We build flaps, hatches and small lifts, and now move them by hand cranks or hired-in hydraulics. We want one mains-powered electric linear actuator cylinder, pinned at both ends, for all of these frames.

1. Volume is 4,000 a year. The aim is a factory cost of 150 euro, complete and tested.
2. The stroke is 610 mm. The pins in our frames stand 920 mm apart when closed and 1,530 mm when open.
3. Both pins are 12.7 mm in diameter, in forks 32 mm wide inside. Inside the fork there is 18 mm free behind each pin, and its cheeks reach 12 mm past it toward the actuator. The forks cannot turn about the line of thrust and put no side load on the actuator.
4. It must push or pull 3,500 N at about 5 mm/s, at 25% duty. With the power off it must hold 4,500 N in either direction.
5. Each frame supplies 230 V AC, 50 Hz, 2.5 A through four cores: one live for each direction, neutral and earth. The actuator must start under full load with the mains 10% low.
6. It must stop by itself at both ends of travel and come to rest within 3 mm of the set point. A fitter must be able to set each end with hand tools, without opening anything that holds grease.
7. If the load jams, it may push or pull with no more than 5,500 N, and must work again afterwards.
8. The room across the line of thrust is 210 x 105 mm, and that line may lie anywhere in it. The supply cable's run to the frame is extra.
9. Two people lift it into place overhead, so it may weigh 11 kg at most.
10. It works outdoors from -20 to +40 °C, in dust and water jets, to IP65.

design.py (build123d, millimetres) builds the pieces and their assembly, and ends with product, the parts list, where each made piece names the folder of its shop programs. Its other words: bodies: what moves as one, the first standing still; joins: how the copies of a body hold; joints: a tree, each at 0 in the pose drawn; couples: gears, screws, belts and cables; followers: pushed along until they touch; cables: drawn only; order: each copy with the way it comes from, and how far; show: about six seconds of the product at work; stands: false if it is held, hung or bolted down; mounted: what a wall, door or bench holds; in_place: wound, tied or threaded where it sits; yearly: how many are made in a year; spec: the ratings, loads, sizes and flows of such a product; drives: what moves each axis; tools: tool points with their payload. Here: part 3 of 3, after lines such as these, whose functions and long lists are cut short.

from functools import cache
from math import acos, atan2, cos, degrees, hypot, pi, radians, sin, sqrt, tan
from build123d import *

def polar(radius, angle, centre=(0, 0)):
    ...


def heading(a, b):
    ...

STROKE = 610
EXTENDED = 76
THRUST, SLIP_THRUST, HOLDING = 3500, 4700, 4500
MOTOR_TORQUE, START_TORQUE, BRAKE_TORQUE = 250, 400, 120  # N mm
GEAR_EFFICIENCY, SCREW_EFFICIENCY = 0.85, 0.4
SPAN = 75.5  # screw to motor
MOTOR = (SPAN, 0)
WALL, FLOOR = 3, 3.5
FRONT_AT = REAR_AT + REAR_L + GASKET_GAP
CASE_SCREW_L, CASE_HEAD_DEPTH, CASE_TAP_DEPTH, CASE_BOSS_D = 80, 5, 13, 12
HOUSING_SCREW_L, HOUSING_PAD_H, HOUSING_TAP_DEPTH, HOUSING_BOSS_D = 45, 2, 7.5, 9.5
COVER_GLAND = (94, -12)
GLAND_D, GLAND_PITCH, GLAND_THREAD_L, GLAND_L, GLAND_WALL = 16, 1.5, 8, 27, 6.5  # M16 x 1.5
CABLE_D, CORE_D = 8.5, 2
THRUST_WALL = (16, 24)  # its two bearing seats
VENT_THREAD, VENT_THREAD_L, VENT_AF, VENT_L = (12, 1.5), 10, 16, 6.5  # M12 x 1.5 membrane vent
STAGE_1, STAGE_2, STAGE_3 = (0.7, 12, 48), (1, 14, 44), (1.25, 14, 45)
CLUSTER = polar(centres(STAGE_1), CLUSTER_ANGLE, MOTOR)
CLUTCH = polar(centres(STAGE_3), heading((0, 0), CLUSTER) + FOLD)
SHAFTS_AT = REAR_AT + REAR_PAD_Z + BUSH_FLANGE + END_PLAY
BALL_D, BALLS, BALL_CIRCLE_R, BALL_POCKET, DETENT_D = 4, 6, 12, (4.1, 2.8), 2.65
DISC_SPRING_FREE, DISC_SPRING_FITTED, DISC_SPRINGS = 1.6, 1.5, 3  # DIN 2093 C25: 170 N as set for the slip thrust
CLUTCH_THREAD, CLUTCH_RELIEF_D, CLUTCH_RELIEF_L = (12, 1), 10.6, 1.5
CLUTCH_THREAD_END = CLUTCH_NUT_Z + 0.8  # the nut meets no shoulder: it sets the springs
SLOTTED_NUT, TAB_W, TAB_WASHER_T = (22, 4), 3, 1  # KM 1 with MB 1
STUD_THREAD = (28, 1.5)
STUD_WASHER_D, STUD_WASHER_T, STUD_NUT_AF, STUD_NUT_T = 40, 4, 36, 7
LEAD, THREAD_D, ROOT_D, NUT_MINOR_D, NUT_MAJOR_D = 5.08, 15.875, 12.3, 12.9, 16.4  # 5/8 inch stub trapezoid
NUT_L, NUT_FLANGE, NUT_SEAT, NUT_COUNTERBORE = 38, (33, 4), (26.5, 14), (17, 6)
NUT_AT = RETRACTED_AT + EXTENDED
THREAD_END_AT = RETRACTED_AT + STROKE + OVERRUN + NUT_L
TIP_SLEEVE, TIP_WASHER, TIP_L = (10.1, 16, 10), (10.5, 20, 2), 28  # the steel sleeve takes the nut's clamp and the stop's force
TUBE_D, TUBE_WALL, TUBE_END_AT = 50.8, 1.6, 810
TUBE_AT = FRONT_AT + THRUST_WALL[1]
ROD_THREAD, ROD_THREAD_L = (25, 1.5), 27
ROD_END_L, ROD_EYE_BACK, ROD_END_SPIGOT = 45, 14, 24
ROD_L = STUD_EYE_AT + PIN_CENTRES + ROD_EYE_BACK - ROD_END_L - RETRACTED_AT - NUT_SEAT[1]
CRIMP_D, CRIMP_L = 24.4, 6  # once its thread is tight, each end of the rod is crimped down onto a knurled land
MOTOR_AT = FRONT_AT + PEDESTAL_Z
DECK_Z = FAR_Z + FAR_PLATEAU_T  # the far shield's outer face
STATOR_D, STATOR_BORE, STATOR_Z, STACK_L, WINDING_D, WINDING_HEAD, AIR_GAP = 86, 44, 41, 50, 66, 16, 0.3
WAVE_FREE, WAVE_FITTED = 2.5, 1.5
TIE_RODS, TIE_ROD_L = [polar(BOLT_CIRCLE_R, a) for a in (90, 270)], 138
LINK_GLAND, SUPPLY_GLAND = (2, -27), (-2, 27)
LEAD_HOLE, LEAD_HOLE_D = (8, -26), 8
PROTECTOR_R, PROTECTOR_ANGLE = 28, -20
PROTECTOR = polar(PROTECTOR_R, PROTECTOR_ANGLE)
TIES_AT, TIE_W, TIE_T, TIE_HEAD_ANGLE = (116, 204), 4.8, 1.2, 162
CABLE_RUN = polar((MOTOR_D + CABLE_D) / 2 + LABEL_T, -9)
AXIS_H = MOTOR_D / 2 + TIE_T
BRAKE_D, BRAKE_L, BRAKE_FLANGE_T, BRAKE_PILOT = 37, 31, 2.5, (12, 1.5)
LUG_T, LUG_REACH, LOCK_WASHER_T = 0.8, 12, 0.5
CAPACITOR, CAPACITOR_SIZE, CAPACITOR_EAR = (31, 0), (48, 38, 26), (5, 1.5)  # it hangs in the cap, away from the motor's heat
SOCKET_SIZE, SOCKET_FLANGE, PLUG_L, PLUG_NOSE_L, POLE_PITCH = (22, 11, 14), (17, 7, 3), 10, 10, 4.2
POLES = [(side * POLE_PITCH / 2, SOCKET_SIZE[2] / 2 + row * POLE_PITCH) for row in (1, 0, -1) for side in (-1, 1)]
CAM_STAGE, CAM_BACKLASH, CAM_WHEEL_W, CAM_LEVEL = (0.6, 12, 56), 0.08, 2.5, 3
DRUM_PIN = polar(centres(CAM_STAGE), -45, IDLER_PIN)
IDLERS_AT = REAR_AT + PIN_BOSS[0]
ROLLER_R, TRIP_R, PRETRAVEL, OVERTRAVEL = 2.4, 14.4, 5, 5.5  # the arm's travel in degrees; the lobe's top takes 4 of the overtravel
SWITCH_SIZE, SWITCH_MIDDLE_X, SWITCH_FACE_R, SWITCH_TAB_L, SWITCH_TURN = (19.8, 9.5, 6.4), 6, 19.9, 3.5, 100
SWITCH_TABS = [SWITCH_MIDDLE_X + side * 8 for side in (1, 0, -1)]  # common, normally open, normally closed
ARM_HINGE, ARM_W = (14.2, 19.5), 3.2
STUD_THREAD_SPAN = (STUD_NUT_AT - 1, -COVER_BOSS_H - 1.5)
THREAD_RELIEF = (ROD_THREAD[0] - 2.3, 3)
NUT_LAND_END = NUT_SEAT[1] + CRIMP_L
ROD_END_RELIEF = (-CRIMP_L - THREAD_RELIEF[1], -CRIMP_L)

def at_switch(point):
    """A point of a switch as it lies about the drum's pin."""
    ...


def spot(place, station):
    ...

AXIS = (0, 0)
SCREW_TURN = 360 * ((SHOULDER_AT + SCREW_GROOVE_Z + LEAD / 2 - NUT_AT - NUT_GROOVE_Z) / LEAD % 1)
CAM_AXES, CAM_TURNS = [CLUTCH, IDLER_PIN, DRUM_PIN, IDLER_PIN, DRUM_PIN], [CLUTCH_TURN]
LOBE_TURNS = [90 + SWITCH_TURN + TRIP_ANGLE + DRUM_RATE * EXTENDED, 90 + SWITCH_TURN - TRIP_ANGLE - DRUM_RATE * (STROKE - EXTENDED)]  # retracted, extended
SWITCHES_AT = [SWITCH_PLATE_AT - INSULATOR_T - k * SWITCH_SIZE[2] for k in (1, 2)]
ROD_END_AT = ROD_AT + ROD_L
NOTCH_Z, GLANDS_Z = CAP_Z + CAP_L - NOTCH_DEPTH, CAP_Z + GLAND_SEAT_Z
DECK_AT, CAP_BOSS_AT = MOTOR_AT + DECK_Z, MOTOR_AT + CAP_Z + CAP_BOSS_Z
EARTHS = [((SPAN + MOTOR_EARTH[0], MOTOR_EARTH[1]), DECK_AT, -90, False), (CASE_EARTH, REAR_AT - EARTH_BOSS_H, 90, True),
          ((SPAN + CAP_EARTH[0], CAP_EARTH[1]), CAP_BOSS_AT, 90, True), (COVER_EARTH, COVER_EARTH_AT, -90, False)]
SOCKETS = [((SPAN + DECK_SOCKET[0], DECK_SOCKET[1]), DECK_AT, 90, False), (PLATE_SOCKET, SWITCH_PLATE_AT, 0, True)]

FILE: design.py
# ---------------------------------------------------------------- wiring
# Supply: 230 V AC, 2.5 A, from the host's fuse, emergency stop and interlocked direction relays, by the four-core supply cable.
# Each lid carries its glands, its earth lug and one keyed plug (9 A) on a loop of cores, which lets it come 130 or more off its seat.
# Extend (brown) and retract (black): poles 1 and 2 of the cap's plug, link cable, the cover's plug, common tab of a limit switch (10 A),
#   its closed tab (red, white), the cover's plug, link cable, poles 3 and 4 of the cap's plug, one end of each winding.
# Capacitor and brake (5 W, with its own rectifier) both lie between poles 3 and 4, which have 250 V across them at rest and up to 380 V running.
#   So the brake is open in either direction, and its springs close it when a relay, a limit switch, the protector or the stop button cuts the motor.
# Neutral (blue): pole 5, thermal protector, the windings' common end.
# Earth (green): lug in the motor cap; from there pole 6 and the lug on the far shield, and by the link cable the lug in the cover,
#   pole 6 and the lug on the rear housing. Each lug lies on a serrated washer on a machined seat.
# These seats, the far shield's outer face and the motor shell's registers are left bare of paint. There is no board, encoder or fan.

def cable(d, colour, *stops):
    """Each stop is x, y, station and the way on from there."""
    return {"d": d, "finish": f"{colour} rubber", "through": [["frame", spot((x, y), z), [u, w, -v]] for x, y, z, u, v, w in stops]}


def wire(colour, *stops):
    return cable(CORE_D, colour, *stops)


def in_cap(*stops):
    """Stops that are measured from the middle of the far shield's outer face."""
    return [(SPAN + x, y, DECK_AT + z, *way) for x, y, z, *way in stops]


def round_about(centre, radius, angle, z, sense):
    return (*polar(radius, angle, centre), z, *polar(sense, angle + 90), 0)


def in_loom(stops, radius, angle):
    """The stops of one core, which lies so far from the loom's middle."""
    aside, rise = polar(radius, angle)
    return [(*polar(aside, heading(AXIS, (u, v)) + 90, (x, y)), z + rise, u, v, w) for x, y, z, u, v, w in stops]


def backward(stops):
    return [(x, y, z, -u, -v, -w) for x, y, z, u, v, w in stops[::-1]]


def into_pole(k, number, side):
    """The last two stops of a core that enters plug k (side 1) or the back of its socket (side -1)."""
    place, station, turn, back = SOCKETS[k]
    aside, high = [-size if back else size for size in POLES[number - 1]]
    end = SOCKET_SIZE[0] + PLUG_L if side > 0 else 0
    return [(*polar(aside, turn + 90, polar(end + side * out, turn, place)), station + high, *polar(-side, turn), 0) for out in (1, -3)]


def into_lug(k):
    place, station, turn, back = EARTHS[k]
    return (*polar(LUG_REACH, turn, place), station + (LOCK_WASHER_T + 2) * (-1 if back else 1), *polar(-1, turn), 0)


def from_gland(gland, k):
    return in_cap((*polar(2.4, 72 * k, gland), GLANDS_Z - DECK_Z - GLAND_THREAD_L - 2, 0, 0, -1))[0]


def from_cover_gland(k):
    return (*polar(2.4, 72 * k, COVER_GLAND), GLAND_THREAD_L, 0, 0, 1)


def from_tab(k, tab):
    x, y = at_switch((SWITCH_TABS[tab], SWITCH_FACE_R + SWITCH_SIZE[1] + SWITCH_TAB_L))
    return (DRUM_PIN[0] + x, DRUM_PIN[1] + y, SWITCHES_AT[k] + SWITCH_SIZE[2] / 2, *polar(1, SWITCH_TURN + 90), 0)

def through_grommet(k):
    return in_cap((*polar(1.4, 120 * k, LEAD_HOLE), -FLOOR - 1, 0, 0, 1), (*polar(1.4, 120 * k, LEAD_HOLE), 2, 0, 0, 1))


HEAD_Z = STATOR_Z + STACK_L + WINDING_HEAD - DECK_Z
GLANDS_AT = MOTOR_AT + GLANDS_Z
RUN_X, RUN_Y, LINK_X, SUPPLY_X = SPAN + CABLE_RUN[0], CABLE_RUN[1], SPAN + LINK_GLAND[0], SPAN + SUPPLY_GLAND[0]
ON_FLOOR = AXIS_H - CABLE_D / 2
CAPACITOR_END = (CAPACITOR[0] - CAPACITOR_EAR[0] - CAPACITOR_SIZE[0], CAP_BOSS_AT - DECK_AT - CAPACITOR_SIZE[2] / 2)  # x and height of its leads
CAP_LOOP = in_cap(*[round_about(AXIS, 27, angle, z, -1) for angle, z in ((150, 28), (90, 26), (30, 24), (-30, 23), (-90, 21), (-150, 17), (-210, 14), (-270, 12))])
COVER_LOOP = [round_about(DRUM_PIN, radius, angle, 13, sense) for radius, angle, sense in ((32, -65, -1), (32, -118, -1), (20.5, -118, 1), (20.5, -60, 1), (20.5, 0, 1))]


def to_cap_plug(colour, k, number, *start):
    """One of the ten cores that lie in a loop round the brake."""
    return wire(colour, *start, *in_loom(CAP_LOOP, 3.3, 36 * k), *into_pole(0, number, 1))


def to_cover_plug(colour, k, number, *start):
    """One of the five cores that lie in a loop outside the cover's fence."""
    return wire(colour, *start, *in_loom([*COVER_LOOP, (87, 14, 13, -0.4, 1, 0)], 1.7, 72 * k), *into_pole(1, number, 1))


CABLES = [
    cable(CABLE_D, "black", (*COVER_GLAND, GLAND_THREAD_L, 0, 0, -1), (*COVER_GLAND, -GLAND_L + 4, 0, 0, -1), (118, -8, -49, 1, 0.15, 0), (141, -4, -23, 0, 0, 1),
          (134, -6, 35, -0.16, 0, 1), (RUN_X, RUN_Y, TIES_AT[0] - 4, 0, 0, 1), (RUN_X, RUN_Y, TIES_AT[1] + 10, 0, 0, 1), (RUN_X + 1, RUN_Y + 4, GLANDS_AT - 35, 0, 0.15, 1),
          (SPAN + 45, 6, GLANDS_AT + 14, -0.25, 0, 1), (SPAN + 23, -7, GLANDS_AT + 48, -1, -0.8, 0), (LINK_X, LINK_GLAND[1], GLANDS_AT + GLAND_L - 4, 0, 0, -1),
          (LINK_X, LINK_GLAND[1], GLANDS_AT - GLAND_THREAD_L - 2, 0, 0, -1)),
    cable(CABLE_D, "black", (SUPPLY_X, SUPPLY_GLAND[1], GLANDS_AT - GLAND_THREAD_L - 2, 0, 0, 1), (SUPPLY_X, SUPPLY_GLAND[1], GLANDS_AT + GLAND_L - 4, 0, 0, 1),
          (96, 30, 350, 1, 0.15, 0.7), (148, 37, 416, 0.5, 0.08, 1), (165, ON_FLOOR, 495, 0, 0, 1), (153, ON_FLOOR, 556, -0.4, 0, 1), (79, ON_FLOOR, 728, -0.42, 0, 1), (5, ON_FLOOR, 915, -0.38, 0, 1)),
    # In the motor cap
    wire("green", from_gland(SUPPLY_GLAND, 2), *in_cap((-16, 26, 55, -1, -0.1, 0)), into_lug(2)),
    wire("green", from_gland(LINK_GLAND, 2), *in_cap((-18, -24, 52, -1, 0.3, -0.2), (-35, 0, 46, 0, 1, 0), (-30, 21, 51, 0, 0, 1)), into_lug(2)),
    to_cap_plug("green", 0, 6, *backward([into_lug(2)]), *in_cap((-27, 19, 50, 0, 0, -1), (-32, 0, 37, -0.3, -0.3, -1))),
    *[to_cap_plug(colour, 1 + k, number, from_gland(SUPPLY_GLAND, seat), *in_cap((-19 - k, 23 + k, 46, -1, -0.3, -0.4), (-31 + 2 * k, 3 - k, 38, 0, -0.3, -1)))
      for k, (colour, number, seat) in enumerate((("brown", 1, 3), ("black", 2, 4), ("blue", 5, 0)))],
    *[to_cap_plug(colour, 4 + k, number, from_gland(LINK_GLAND, seat), *in_cap((-14, -24.5, 49 - 2 * k, -1, 0.1, -0.6), (-30, -9, 37 - 2 * k, -0.2, 1, -0.4)))
      for k, (colour, number, seat) in enumerate((("brown", 1, 3), ("black", 2, 4), ("red", 3, 0), ("white", 4, 1)))],
    *[to_cap_plug(colour, 8 + k, 3 + k, *in_cap((CAPACITOR_END[0], 4 * k - 10, CAPACITOR_END[1], -1, 0, 0), (-30, 4 * k - 6, 38, 0, 0.5, -1)))
      for k, colour in enumerate(("red", "white"))],
    # On the far shield
    *[wire(colour, *in_cap((*polar(1.4, 120 * k, LEAD_HOLE), HEAD_Z, 0, 0, 1)), *through_grommet(k), *in_cap((17, -26 + 2 * k, 11, 1, 0.2, 0)), *into_pole(0, 3 + k, -1))
      for k, colour in enumerate(("red", "white"))],
    wire("blue", *in_cap((*polar(7.5, PROTECTOR_ANGLE - 90, PROTECTOR), HEAD_Z + 2, -0.6, -1, 0)), *through_grommet(2), *in_cap((17, -29, 9, 1, 0.1, 0)), *into_pole(0, 5, -1)),
    wire("blue", *in_cap((*polar(7.5, PROTECTOR_ANGLE + 90, PROTECTOR), HEAD_Z + 2, 0.2, 1, 0), (27, 10, HEAD_Z, -0.3, 1, -0.4))),
    *[wire(colour, *in_cap((*polar(BRAKE_D / 2, -75 + 12 * k), 14, *polar(1, -60), 0), (19 + k, -25 + 2 * k, 12, 1, 0, -0.3)), *into_pole(0, 3 + k, -1))
      for k, colour in enumerate(("red", "white"))],
    wire("green", *backward(into_pole(0, 6, -1)), *in_cap((14, -20, 5, -1, -0.2, 0.2), (-4, -24, 8, -1, 0, 0), (-20, -19, 8, -1, 0.6, -0.2)), into_lug(0)),
    # Under the cover
    wire("green", from_cover_gland(0), (98, -7, 15, 0.2, 1, 0.1), into_lug(3)),
    to_cover_plug("green", 0, 6, *backward([into_lug(3)]), (100, -14, 16, -0.2, -1, 0)),
    *[to_cover_plug(colour, 1 + k, 1 + k, from_cover_gland(seat), (91 + k / 2, -20 - k / 2, 15, -0.6, -1, 0))
      for k, (colour, seat) in enumerate((("brown", 2), ("black", 3), ("red", 1), ("white", 4)))],
    *[wire(colour, from_tab(k, 0), (28, 14, SWITCHES_AT[k] + 3, 0, 1, 0), *into_pole(1, number, -1)) for colour, k, number in (("brown", 1, 1), ("black", 0, 2))],
    *[wire(colour, from_tab(k, 2), (27, -3, SWITCHES_AT[k] + 3, -0.3, 1, 0), (25, 13, SWITCHES_AT[k] + 3, 0.1, 1, 0), *into_pole(1, number, -1))
      for colour, k, number in (("red", 1, 3), ("white", 0, 4))],
    wire("green", *backward(into_pole(1, 6, -1)), (30, 14, 20, -0.2, -1, 0.5), into_lug(1)),
]


# ---------------------------------------------------------------- product

BLACK = "#232326 paint"
ALONG, BACK, ABOVE = [0, 1, 0], [0, -1, 0], [0, 0, 1]


def made(name, material, finish, **more):
    return {name: {"folder": name.lower().replace(" ", "_"), "material": material, "finish": finish, **more}}


def bought(name, what, finish=None, material=None, grams=None, **more):
    given = {"finish": finish, "material": material, "grams": grams}
    return {name: {"bought": what, **{key: value for key, value in given.items() if value}, **more}}


def thread(male, size, start, end, place=AXIS):
    return {"male": male, "d": size[0], "pitch": size[1], "from": [*place, start], "to": [*place, end]}


def copies(name, *numbers):
    return [f"{name}-{k}" for k in numbers]


def put(names, way, travel, **more):
    return {"put": [names] if isinstance(names, str) else names, "from": way, "travel": travel, **more}


def first(name):
    return {"put": [name]}


def earthing(k, way, travel):
    return [put(f"{name}-{k}", way, travel) for name in ("Lock washer", "Earth lug", "Earth screw")]


def hinge(name, place, station):
    return {"name": name, "type": "hinge", "on": "frame", "moves": name, "at": spot(place, station), "axis": ALONG}


def gears(follows, drive, ratio, follower, driver):
    return {"follows": follows, "drive": drive, "ratio": -ratio, "between": [follower, driver]}


def outward(angle):
    x, y = polar(1, angle)
    return [x, 0, -y]


CAST, GEAR_STEEL, TURNING_STEEL, TUBE_STEEL, ACETAL = "aluminium A380", "case-hardening steel 16MnCr5", "free-cutting steel 11SMnPb30", "mild steel S235", "acetal (POM)"
MOTOR_KIT = f"frameless capacitor motor 86 x 50, 230 V 2.5 A, 2 poles, {MOTOR_TORQUE / 1000} N m running, {START_TORQUE / 1000} N m from rest"
BRAKE_UNIT = f"spring-applied motor brake {BRAKE_D} x {BRAKE_L}, {BRAKE_TORQUE / 1000} N m, 5 W, with rectifier for 200 to 400 V AC"
SWITCH_UNIT = "subminiature microswitch 250 V 10 A with hinged roller arm"
CONNECTOR = f"keyed and latched connector, 6 poles, pitch {POLE_PITCH}, 600 V 9 A, 105 C"
RATIO = STAGE_1[2] * STAGE_2[2] * STAGE_3[2] / (STAGE_1[1] * STAGE_2[1] * STAGE_3[1])
MOTOR_THRUST = MOTOR_TORQUE * RATIO * GEAR_EFFICIENCY * SCREW_EFFICIENCY * 2 * pi / LEAD
CAM_BODIES = ["clutch", "idler 1", "idler 2", "idler 3", "cam drum"]
CAM_GEARS = ["Cam pinion-1", *copies("Cam idler", 1, 2, 3), "Cam drum-1"]

product = {
    "name": "Electric linear actuator",
    "yearly": 4000,
    "pieces": {
        **made("Front housing", CAST, BLACK),
        **made("Rear housing", CAST, BLACK),
        **made("Cover", CAST, BLACK),
        **made("Housing gasket", "card", "grey card"),
        **made("Cover gasket", "card", "grey card"),
        **made("Rear stud", "steel C45", "blackened steel", threads=[thread(True, STUD_THREAD, *STUD_THREAD_SPAN)]),
        **made("Stud washer", TURNING_STEEL, "blackened steel"),
        **made("Stud nut", TURNING_STEEL, "blackened steel", threads=[thread(False, STUD_THREAD, 0, STUD_NUT_T)]),
        **made("Cluster shaft", GEAR_STEEL, "steel"),
        **made("First wheel", GEAR_STEEL, "steel"),
        **made("Clutch shaft", GEAR_STEEL, "steel", threads=[thread(True, CLUTCH_THREAD, 0, CLUTCH_THREAD_END)]),
        **made("Clutch wheel", GEAR_STEEL, "steel"),
        **made("Detent plate", "steel C45", "steel"),
        **made("Output gear", GEAR_STEEL, "steel"),
        **made("Lead screw", "steel C45", "steel"),
        **made("Thrust collar", "steel C45", "steel"),
        **made("Tip guide", ACETAL, "white plastic"),
        **made("Drive nut", "phosphor bronze", "bronze", threads=[thread(True, ROD_THREAD, NUT_LAND_END + THREAD_RELIEF[1], NUT_L)]),
        **made("Guide ring", ACETAL, "white plastic"),
        **made("Rod", "structural steel S355", "zinc steel", set=True,
               threads=[thread(False, ROD_THREAD, CRIMP_L, ROD_THREAD_L), thread(False, ROD_THREAD, ROD_L - ROD_THREAD_L, ROD_L - CRIMP_L)]),
        **made("Rod end", TURNING_STEEL, "zinc steel", threads=[thread(True, ROD_THREAD, -ROD_END_SPIGOT, ROD_END_RELIEF[0])]),
        **made("Outer tube", TUBE_STEEL, BLACK, set=True),
        **made("Rod bushing", ACETAL, "black plastic"),
        **made("Drive shield", CAST, BLACK),
        **made("Motor shell", TUBE_STEEL, BLACK),
        **made("Far shield", CAST, BLACK),
        **made("Motor shaft", "alloy steel 42CrMo4", "steel"),
        **made("Cap gasket", "rubber NBR", "black rubber"),
        **made("Motor cap", CAST, BLACK),
        **made("Label", "PET", "#d6d6dc plastic", flexible=True),
        **made("Cam pinion", ACETAL, "white plastic"),
        **made("Cam idler", ACETAL, "white plastic"),
        **made("Cam drum", ACETAL, "white plastic"),
        **made("Cam sleeve", "brass C360", "brass"),
        **made("Cam", "sintered steel", "steel"),
        **made("Switch plate", "steel DC01", "zinc steel"),
        **made("Switch insulator", "PET", "white plastic"),
        # Screws without a lock nut or washer, and the stud nut, are set with locking compound: not listed as joins
        **bought("Case screw", f"ISO4762 M5x{CASE_SCREW_L}", "stainless steel"),
        **bought("Housing screw", f"ISO4762 M4x{HOUSING_SCREW_L}"),
        **bought("Motor screw", "ISO4762 M5x12"),
        # The two outer nuts are set with thread sealant, which keeps water from running in along the rods: not listed as a join
        **bought("Tie rod", f"ROD M5x{TIE_ROD_L}", "blackened steel"),
        **bought("Tie washer", "sealing washer DIN 7603 A 5 x 9, aluminium", "aluminium", "aluminium", 0.1),
        **bought("Tie nut", "ISO7040 M5", "blackened steel"),
        **bought("Cap screw", "ISO4762 M4x75", "stainless steel"),
        **bought("Cap washer", "sealing washer DIN 7603 A 4 x 8, aluminium", "aluminium", "aluminium", 0.1),
        **bought("Brake screw", "ISO4762 M3x8"),
        **bought("Connector screw", "ISO7045 M3x8"),
        **bought("Capacitor screw", "ISO7045 M4x8"),
        **bought("Plate screw", "ISO7045 M3x8"),
        **bought("Plate lock washer", "serrated lock washer DIN 6798 A 3.2", "zinc steel", "steel", 0.06),
        **bought("Earth screw", "ISO7045 M4x8"),
        **bought("Lock washer", "serrated lock washer DIN 6798 A 4.3", "zinc steel", "steel", 0.2),
        **bought("Long switch screw", "ISO7045 M2x16"),
        **bought("Cam screw", "ISO4026 M3x6"),
        **bought("Clutch nut", "slotted lock nut KM 1, DIN 981", "steel", "steel", 7, threads=[thread(False, CLUTCH_THREAD, 0, SLOTTED_NUT[1])]),
        **bought("Tab washer", "tab washer MB 1, DIN 5406", "steel", "steel", 2),
        **bought("Screw nut", "ISO4035 M12x1"),
        **bought("Tip nut", "ISO7040 M10"),
        **bought("Tip washer", "ISO7089 M10"),
        **bought("Tip sleeve", "steel spacer sleeve 10.1 x 16 x 10", "steel", "steel", 9.5),
        **bought("Idler pin", "ISO2338 3x22"),
        **bought("Drum pin", "ISO2338 3x35"),
        **bought("Clutch ball", f"BALL {BALL_D}"),
        **bought("Bearing inner ring", "BEARING 6201"),
        **bought("Bearing outer ring", "BEARING 6201"),
        **bought("Stud seal", "ORING 27.5x2"),
        **bought("Mouth seal", "ORING 45.5x2"),
        **bought("Pedestal seal", "ORING 52.5x1.5"),
        **bought("Shield seal", "ORING 83x1.5"),
        **bought("Dowel", "hollow dowel 7 x 5.4 x 10", "steel", "steel", 1.2),
        **bought("Key", "parallel key DIN 6885 A 4 x 4 x 14", "steel", "steel", 1.6),
        **bought("Shaft bush", "flanged sintered bronze bush ISO 2795 8 x 12 x 8", "bronze", "bronze", 4.5),
        **bought("Tail bush", "sintered bronze bush ISO 2795 10 x 14 x 10", "bronze", "bronze", 5),
        **bought("Wall bush", "wrapped bronze bush ISO 3547 12 x 14 x 6", "bronze", "bronze", 2.1),
        **bought("Thrust washer", "hardened thrust washer AS 1226", "steel", "steel", 3),
        **bought("Needle cage", "needle thrust cage AXK 1226", "steel", "steel", 3),
        **bought("Disc spring", f"disc spring DIN 2093 C 25 x 12.2 x 0.7, free height {DISC_SPRING_FREE}", "blackened steel", "spring steel", 2, flexible=True),
        **bought("Wave washer", f"wave spring washer for a 32 mm bore, free height {WAVE_FREE}", "blackened steel", "spring steel", 0.7, flexible=True),
        **bought("Rod wiper", "wiper seal 28.6 x 41.3 x 5, NBR", "black rubber", "rubber NBR", 6),
        **bought("Stator core", MOTOR_KIT, "steel", "steel", 1280),
        **bought("Stator winding", MOTOR_KIT, "copper", "copper", 480),
        **bought("Rotor", MOTOR_KIT, "aluminium", "steel", 480),
        **bought("Thermal protector", "thermal protector 130 C, 250 V 5 A, self-resetting", "white plastic", "PBT", 2),
        **bought("Tie sleeve", "insulating tube 5.4 x 6.4 x 98, glass and polyester, 155 C, 4 kV", "yellow plastic", "PBT", 1.5),
        **bought("Motor brake", BRAKE_UNIT, "zinc steel", "steel", 185),
        **bought("Brake rotor", BRAKE_UNIT, "steel", "steel", 12),
        **bought("Capacitor", "motor run capacitor 10 uF 450 V, 100 C, box 48 x 38 x 26 with ear and insulated leads", "black plastic", "PP", 55),
        **bought("Connector socket", CONNECTOR, "white plastic", "PA6", 4),
        **bought("Connector plug", CONNECTOR, "white plastic", "PA6", 3),
        **bought("Lead grommet", "rubber grommet 6 x 8", "black rubber", "rubber", 0.3),
        **bought("Earth lug", "ring terminal M4, 2.5 mm2", "zinc steel", "copper", 1),
        **bought("Gland", "cable gland M16x1.5 IP68, 22 across flats, with seal", "black plastic", "PA6", 9, threads=[thread(True, (GLAND_D, GLAND_PITCH), 0, -GLAND_THREAD_L)]),
        **bought("Vent", f"membrane vent M12x1.5 IP68, {VENT_AF} across flats, with seal, oil-repellent, 2 l/min at 70 mbar", "black plastic", "PA6", 2,
                 threads=[thread(True, VENT_THREAD, 0, -VENT_THREAD_L)]),
        **bought("Cable tie", "cable tie 4.8 x 370", "black plastic", "PA6", 2, flexible=True),
        **bought("Limit switch", SWITCH_UNIT, "black plastic", "PBT", 1.6),
        **bought("Switch roller", SWITCH_UNIT, "stainless steel", "stainless steel", 0.3),
        **bought("Idler spacer", "nylon spacer 3.1 x 5 x 3", "white plastic", "PA6", 0.1),
        **bought("Idler washer", "NYLON M3"),
    },
    "bodies": {
        "frame": ["Front housing-1"],
        "rod": ["Drive nut-1", "Guide ring-1", "Rod-1", "Rod end-1"],
        # The cages turn at half speed: they go with the screw
        "screw": ["Lead screw-1", "Output gear-1", "Key-1", *copies("Screw nut", 1, 2), *copies("Thrust washer", 1, 4), *copies("Needle cage", 1, 2),
                  "Thrust collar-1", *copies("Tip washer", 1, 2), "Tip sleeve-1", "Tip guide-1", "Tip nut-1"],
        # The wheel and its balls slip on the shaft under overload: one body
        "clutch": ["Clutch shaft-1", "Clutch wheel-1", "Thrust washer-5", *copies("Clutch ball", *range(1, BALLS + 1)), "Detent plate-1",
                   *copies("Disc spring", 1, 2, 3), "Tab washer-1", "Clutch nut-1", "Cam pinion-1"],
        "cluster": ["Cluster shaft-1", "First wheel-1"],
        "rotor": ["Motor shaft-1", "Rotor-1", "Brake rotor-1", *copies("Bearing inner ring", 1, 2)],
        **{f"idler {k}": [f"Cam idler-{k}"] for k in (1, 2, 3)},
        "cam drum": ["Cam drum-1", "Cam sleeve-1", *copies("Cam", 1, 2), *copies("Cam screw", 1, 2)],
        "retract limit": ["Switch roller-1"],
        "extend limit": ["Switch roller-2"],
    },
    "joins": [
        *[[name, "Front housing-1", "press"] for name in (*copies("Shaft bush", 1, 2), "Wall bush-1", *copies("Dowel", 1, 2))],
        ["Outer tube-1", "Front housing-1", "press"],  # with retaining compound, which also seals it
        *[[name, "Rear housing-1", "press"] for name in (*copies("Shaft bush", 3, 4), "Idler pin-1", "Drum pin-1")],
        ["Tail bush-1", "Rear stud-1", "press"],
        ["First wheel-1", "Cluster shaft-1", "press"],
        ["Cam pinion-1", "Clutch shaft-1", "press"],
        ["Cam drum-1", "Cam sleeve-1", "press"],
        ["Thrust collar-1", "Lead screw-1", "press"],
        ["Tip guide-1", "Tip sleeve-1", "press"],
        ["Guide ring-1", "Drive nut-1", "press"],
        *[["Rod-1", name, kind] for name in ("Drive nut-1", "Rod end-1") for kind in ("crimp", "glue")],  # compound also locks and seals both threads
        ["Outer tube-1", "Rod bushing-1", "stake"],
        ["Stator core-1", "Motor shell-1", "press"],
        ["Thermal protector-1", "Stator winding-1", "glue"],  # laced on and varnished
        *[[name, "Stator core-1", "glue"] for name in copies("Tie sleeve", 1, 2)],  # varnished in with the winding
        *[[f"Connector plug-{k}", f"Connector socket-{k}", "snap"] for k in (1, 2)],
        *[[name, "Motor shaft-1", "press"] for name in ("Rotor-1", "Brake rotor-1", *copies("Bearing inner ring", 1, 2))],
        ["Label-1", "Motor shell-1", "glue"],
        *[[name, "Motor shell-1", "tie"] for name in copies("Cable tie", 1, 2)],
    ],
    "joints": [
        # The range lies between the limit switches. Only the host's pin in the eye keeps the rod from turning: a plain slide
        {"name": "stroke", "type": "slide", "on": "frame", "moves": "rod", "at": spot(AXIS, TUBE_END_AT), "axis": ALONG, "range": [-EXTENDED, STROKE - EXTENDED]},
        hinge("screw", AXIS, FRONT_AT + THRUST_WALL[0]),
        hinge("clutch", CLUTCH, SHAFTS_AT),
        hinge("cluster", CLUSTER, SHAFTS_AT),
        hinge("rotor", MOTOR, MOTOR_AT + STATOR_Z),
        *[hinge(name, place, IDLERS_AT - k * CAM_LEVEL) for k, (name, place) in enumerate(zip(CAM_BODIES[1:], CAM_AXES[1:]))],
        *[{**hinge(name, polar(hypot(*ARM_HINGE), heading(AXIS, ARM_HINGE) + SWITCH_TURN, DRUM_PIN), station + SWITCH_SIZE[2] / 2), "axis": BACK, "range": [0, PRETRAVEL + OVERTRAVEL]}
          for name, station in zip(("retract limit", "extend limit"), SWITCHES_AT)],
    ],
    "couples": [
        gears("screw", "stroke", 360 / LEAD, "Lead screw-1", "Drive nut-1"),
        gears("clutch", "screw", STAGE_3[2] / STAGE_3[1], "Clutch shaft-1", "Output gear-1"),
        gears("cluster", "clutch", STAGE_2[2] / STAGE_2[1], "Cluster shaft-1", "Clutch wheel-1"),
        gears("rotor", "cluster", STAGE_1[2] / STAGE_1[1], "Motor shaft-1", "First wheel-1"),
        *[gears(CAM_BODIES[k + 1], CAM_BODIES[k], CAM_STAGE[1] / CAM_STAGE[2], CAM_GEARS[k + 1], CAM_GEARS[k]) for k in range(4)],
    ],
    "followers": [{"joint": name, "between": [f"Switch roller-{k}", f"Cam-{k}"], "toward": -1} for k, name in ((1, "retract limit"), (2, "extend limit"))],
    # At the motor, the rated thrust takes 206 N mm to run and 240 to start, and the clutch slips at 277; from rest it gives 324 with the mains 10% low.
    # The brake holds either way: the held load asks 90 N mm of it even with no friction in screw and gears.
    "drives": [{"joint": "stroke", "by": ["Stator core-1", "Rotor-1"], "rated": THRUST, "peak": SLIP_THRUST, "speed": 5, "brake": True}],
    "tools": [{"on": "Rod end-1", "at": spot(AXIS, ROD_END_AT + ROD_END_L - ROD_EYE_BACK), "payload_kg": round(THRUST / 9.81)}],  # along the rod only
    "cables": CABLES,
    "order": [
        first("Front housing-1"),
        put([*copies("Shaft bush", 1, 2), "Wall bush-1", *copies("Dowel", 1, 2)], BACK, 30),
        put("Vent-1", ALONG, 40),
        {"group": "spindle", "steps": [
            first("Lead screw-1"),
            put("Drive nut-1", ALONG, THREAD_END_AT + TIP_L + 2 - NUT_AT, lead=LEAD, at=spot(AXIS, NUT_AT)),
            put("Guide ring-1", ALONG, STROKE),
            {"group": "tip", "steps": [first("Tip sleeve-1"), put("Tip guide-1", ALONG, 15)]},
            put("Tip washer-1", ALONG, 35), put("@tip", ALONG, 35), put("Tip washer-2", ALONG, 35), put("Tip nut-1", ALONG, 20),
            put("Rod-1", ALONG, STROKE), put("Rod end-1", ALONG, 30),
            *[put(name, BACK, 80) for name in ("Thrust collar-1", "Thrust washer-4", "Needle cage-2", "Thrust washer-3")]]},
        put("@spindle", ALONG, 90),
        put("Thrust washer-2", BACK, 60), put("Needle cage-1", BACK, 60), put("Thrust washer-1", BACK, 60),
        {"put": ["Key-1"], "path": [[5 * v for v in outward(SCREW_TURN)], [0, -50, 0]]},
        put("Output gear-1", BACK, 60), put("Screw nut-1", BACK, 40), put("Screw nut-2", BACK, 40),
        {"group": "tube", "steps": [first("Rod bushing-1"), put("Rod wiper-1", ALONG, 15), put("Mouth seal-1", BACK, 25), put("Outer tube-1", BACK, 35)]},
        put("@tube", ALONG, ROD_END_AT + ROD_END_L + 5 - TUBE_AT),
        {"group": "motor", "steps": [
            first("Motor shell-1"),
            {"group": "stator", "steps": [{"put": ["Stator core-1", "Stator winding-1"]}, put(copies("Tie sleeve", 1, 2), ALONG, 100), put("Thermal protector-1", ALONG, 10)]},
            put("@stator", ALONG, 100),
            {"group": "drive end", "steps": [first("Drive shield-1"), put("Shield seal-1", ALONG, 15)]},
            put("@drive end", BACK, 20),
            {"group": "armature", "steps": [first("Motor shaft-1"), put("Rotor-1", ALONG, 90),
                                            put(["Bearing inner ring-1", "Bearing outer ring-1"], BACK, 45), put(["Bearing inner ring-2", "Bearing outer ring-2"], ALONG, 30)]},
            put("@armature", ALONG, 145),
            {"group": "far end", "steps": [first("Far shield-1"), put("Shield seal-2", BACK, 15), put("Wave washer-1", BACK, 20), put("Lead grommet-1", ALONG, 10)]},
            put("@far end", ALONG, 30),
            put(copies("Tie rod", 1, 2), ALONG, 135), put(copies("Tie washer", 1, 2), ALONG, 15), put(copies("Tie nut", 1, 2), ALONG, 15),
            put(copies("Tie washer", 3, 4), BACK, 15), put(copies("Tie nut", 3, 4), BACK, 15),
            put(["Motor brake-1", "Brake rotor-1"], ALONG, 15), put(copies("Brake screw", 1, 2), ALONG, 35),
            put("Connector socket-1", ALONG, 35), put(copies("Connector screw", 1, 2), ALONG, 20), *earthing(1, ALONG, 35),
            {"group": "cap", "steps": [first("Motor cap-1"), put(copies("Gland", 1, 2), ALONG, 15), *earthing(3, BACK, 75),
                                       put("Capacitor-1", BACK, 75), put("Capacitor screw-1", BACK, 75)]},
            put("Cap gasket-1", ALONG, 40), put("Connector plug-1", outward(90), 12), put("@cap", ALONG, 40),
            put(copies("Cap washer", 1, 2), ALONG, 10), put(copies("Cap screw", 1, 2), ALONG, 85)]},
        put("Pedestal seal-1", ALONG, 30),
        put("@motor", ALONG, 40),
        put(copies("Motor screw", 1, 2, 3), BACK, 35),
        {"group": "cluster", "steps": [first("Cluster shaft-1"), put("First wheel-1", ALONG, 20)]},
        put("@cluster", BACK, 55),
        {"group": "clutch", "steps": [
            first("Clutch shaft-1"), put("Thrust washer-5", BACK, 45), put("Clutch wheel-1", BACK, 45), put(copies("Clutch ball", *range(1, BALLS + 1)), BACK, 10),
            put("Detent plate-1", BACK, 35), *[put(name, BACK, 35) for name in copies("Disc spring", 3, 2, 1)], put("Tab washer-1", BACK, 30), put("Clutch nut-1", BACK, 30)]},
        put("@clutch", BACK, 55),
        put("Housing gasket-1", BACK, 50),
        {"group": "rear", "steps": [
            first("Rear housing-1"), put(copies("Shaft bush", 3, 4), ALONG, 45), put(["Idler pin-1", "Drum pin-1"], BACK, 25),
            {"group": "stud", "steps": [first("Rear stud-1"), put("Tail bush-1", ALONG, 15)]}, put("@stud", ALONG, 120)]},
        put("@rear", BACK, 50),
        put(copies("Housing screw", 1, 2), BACK, 50),
        put(["Cam pinion-1", "Idler spacer-1"], BACK, 35), *earthing(2, BACK, 25),
        {"group": "drum", "steps": [first("Cam sleeve-1"), put("Cam drum-1", ALONG, 10)]},
        *[put(name, BACK, 35) for name in (*copies("Cam idler", 1, 2, 3), "@drum", "Idler washer-1", "Switch plate-1")],
        put(copies("Plate lock washer", 1, 2), BACK, 15), put(copies("Plate screw", 1, 2), BACK, 15),
        put("Cam-1", BACK, 20), put("Cam screw-1", outward(LOBE_TURNS[0] + 180), 8),
        put("Cam-2", BACK, 20), put("Cam screw-2", outward(LOBE_TURNS[1] + 180), 8),
        put("Switch insulator-1", BACK, 20), *[put([f"Limit switch-{k}", f"Switch roller-{k}"], BACK, 20) for k in (1, 2)],
        put(copies("Long switch screw", 1, 2), BACK, 25),
        put("Connector socket-2", BACK, 20), put(copies("Connector screw", 3, 4), BACK, 20),
        {"group": "cover", "steps": [first("Cover-1"), put("Gland-3", BACK, 15), *earthing(4, ALONG, 35)]},
        put("Cover gasket-1", BACK, 90), {"put": ["Connector plug-2"], "path": [[PLUG_NOSE_L + 0.5, 0, 0], [0, -20, 0]]}, put("@cover", BACK, 90), put(copies("Case screw", 1, 2, 3, 4, 5), BACK, 90),
        put("Stud seal-1", BACK, 50), put("Stud washer-1", BACK, 50), put("Stud nut-1", BACK, 45),
        put("Label-1", ABOVE, 60),
        {"put": copies("Cable tie", 1, 2), "in_place": "tied"},
    ],
    "show": [{"move": {"stroke": STROKE - EXTENDED}, "seconds": 2.6}, {"move": {"stroke": -EXTENDED}, "seconds": 3}, {"move": {"stroke": 0}, "seconds": 0.6}],
    "stands": False,
    "mounted": ["Rear stud-1"],  # it hangs on pins at both eyes
    "spec": {
        "grams": 9800,
        "volts": 230, "ip": 65, "watts": 575,  # volt-amperes at the rated 2.5 A, for a quarter of the time
        "work": [{"drive": "stroke", "by": "motor", "out": "stroke", "travel": STROKE, "newtons": THRUST, "rated": round(MOTOR_THRUST)}],
        "loads": [{"on": "Rod end-1", "newtons": HOLDING, "way": way, "at": spot(AXIS, ROD_END_AT + ROD_END_L - ROD_EYE_BACK)} for way in (BACK, ALONG)],
    },
}
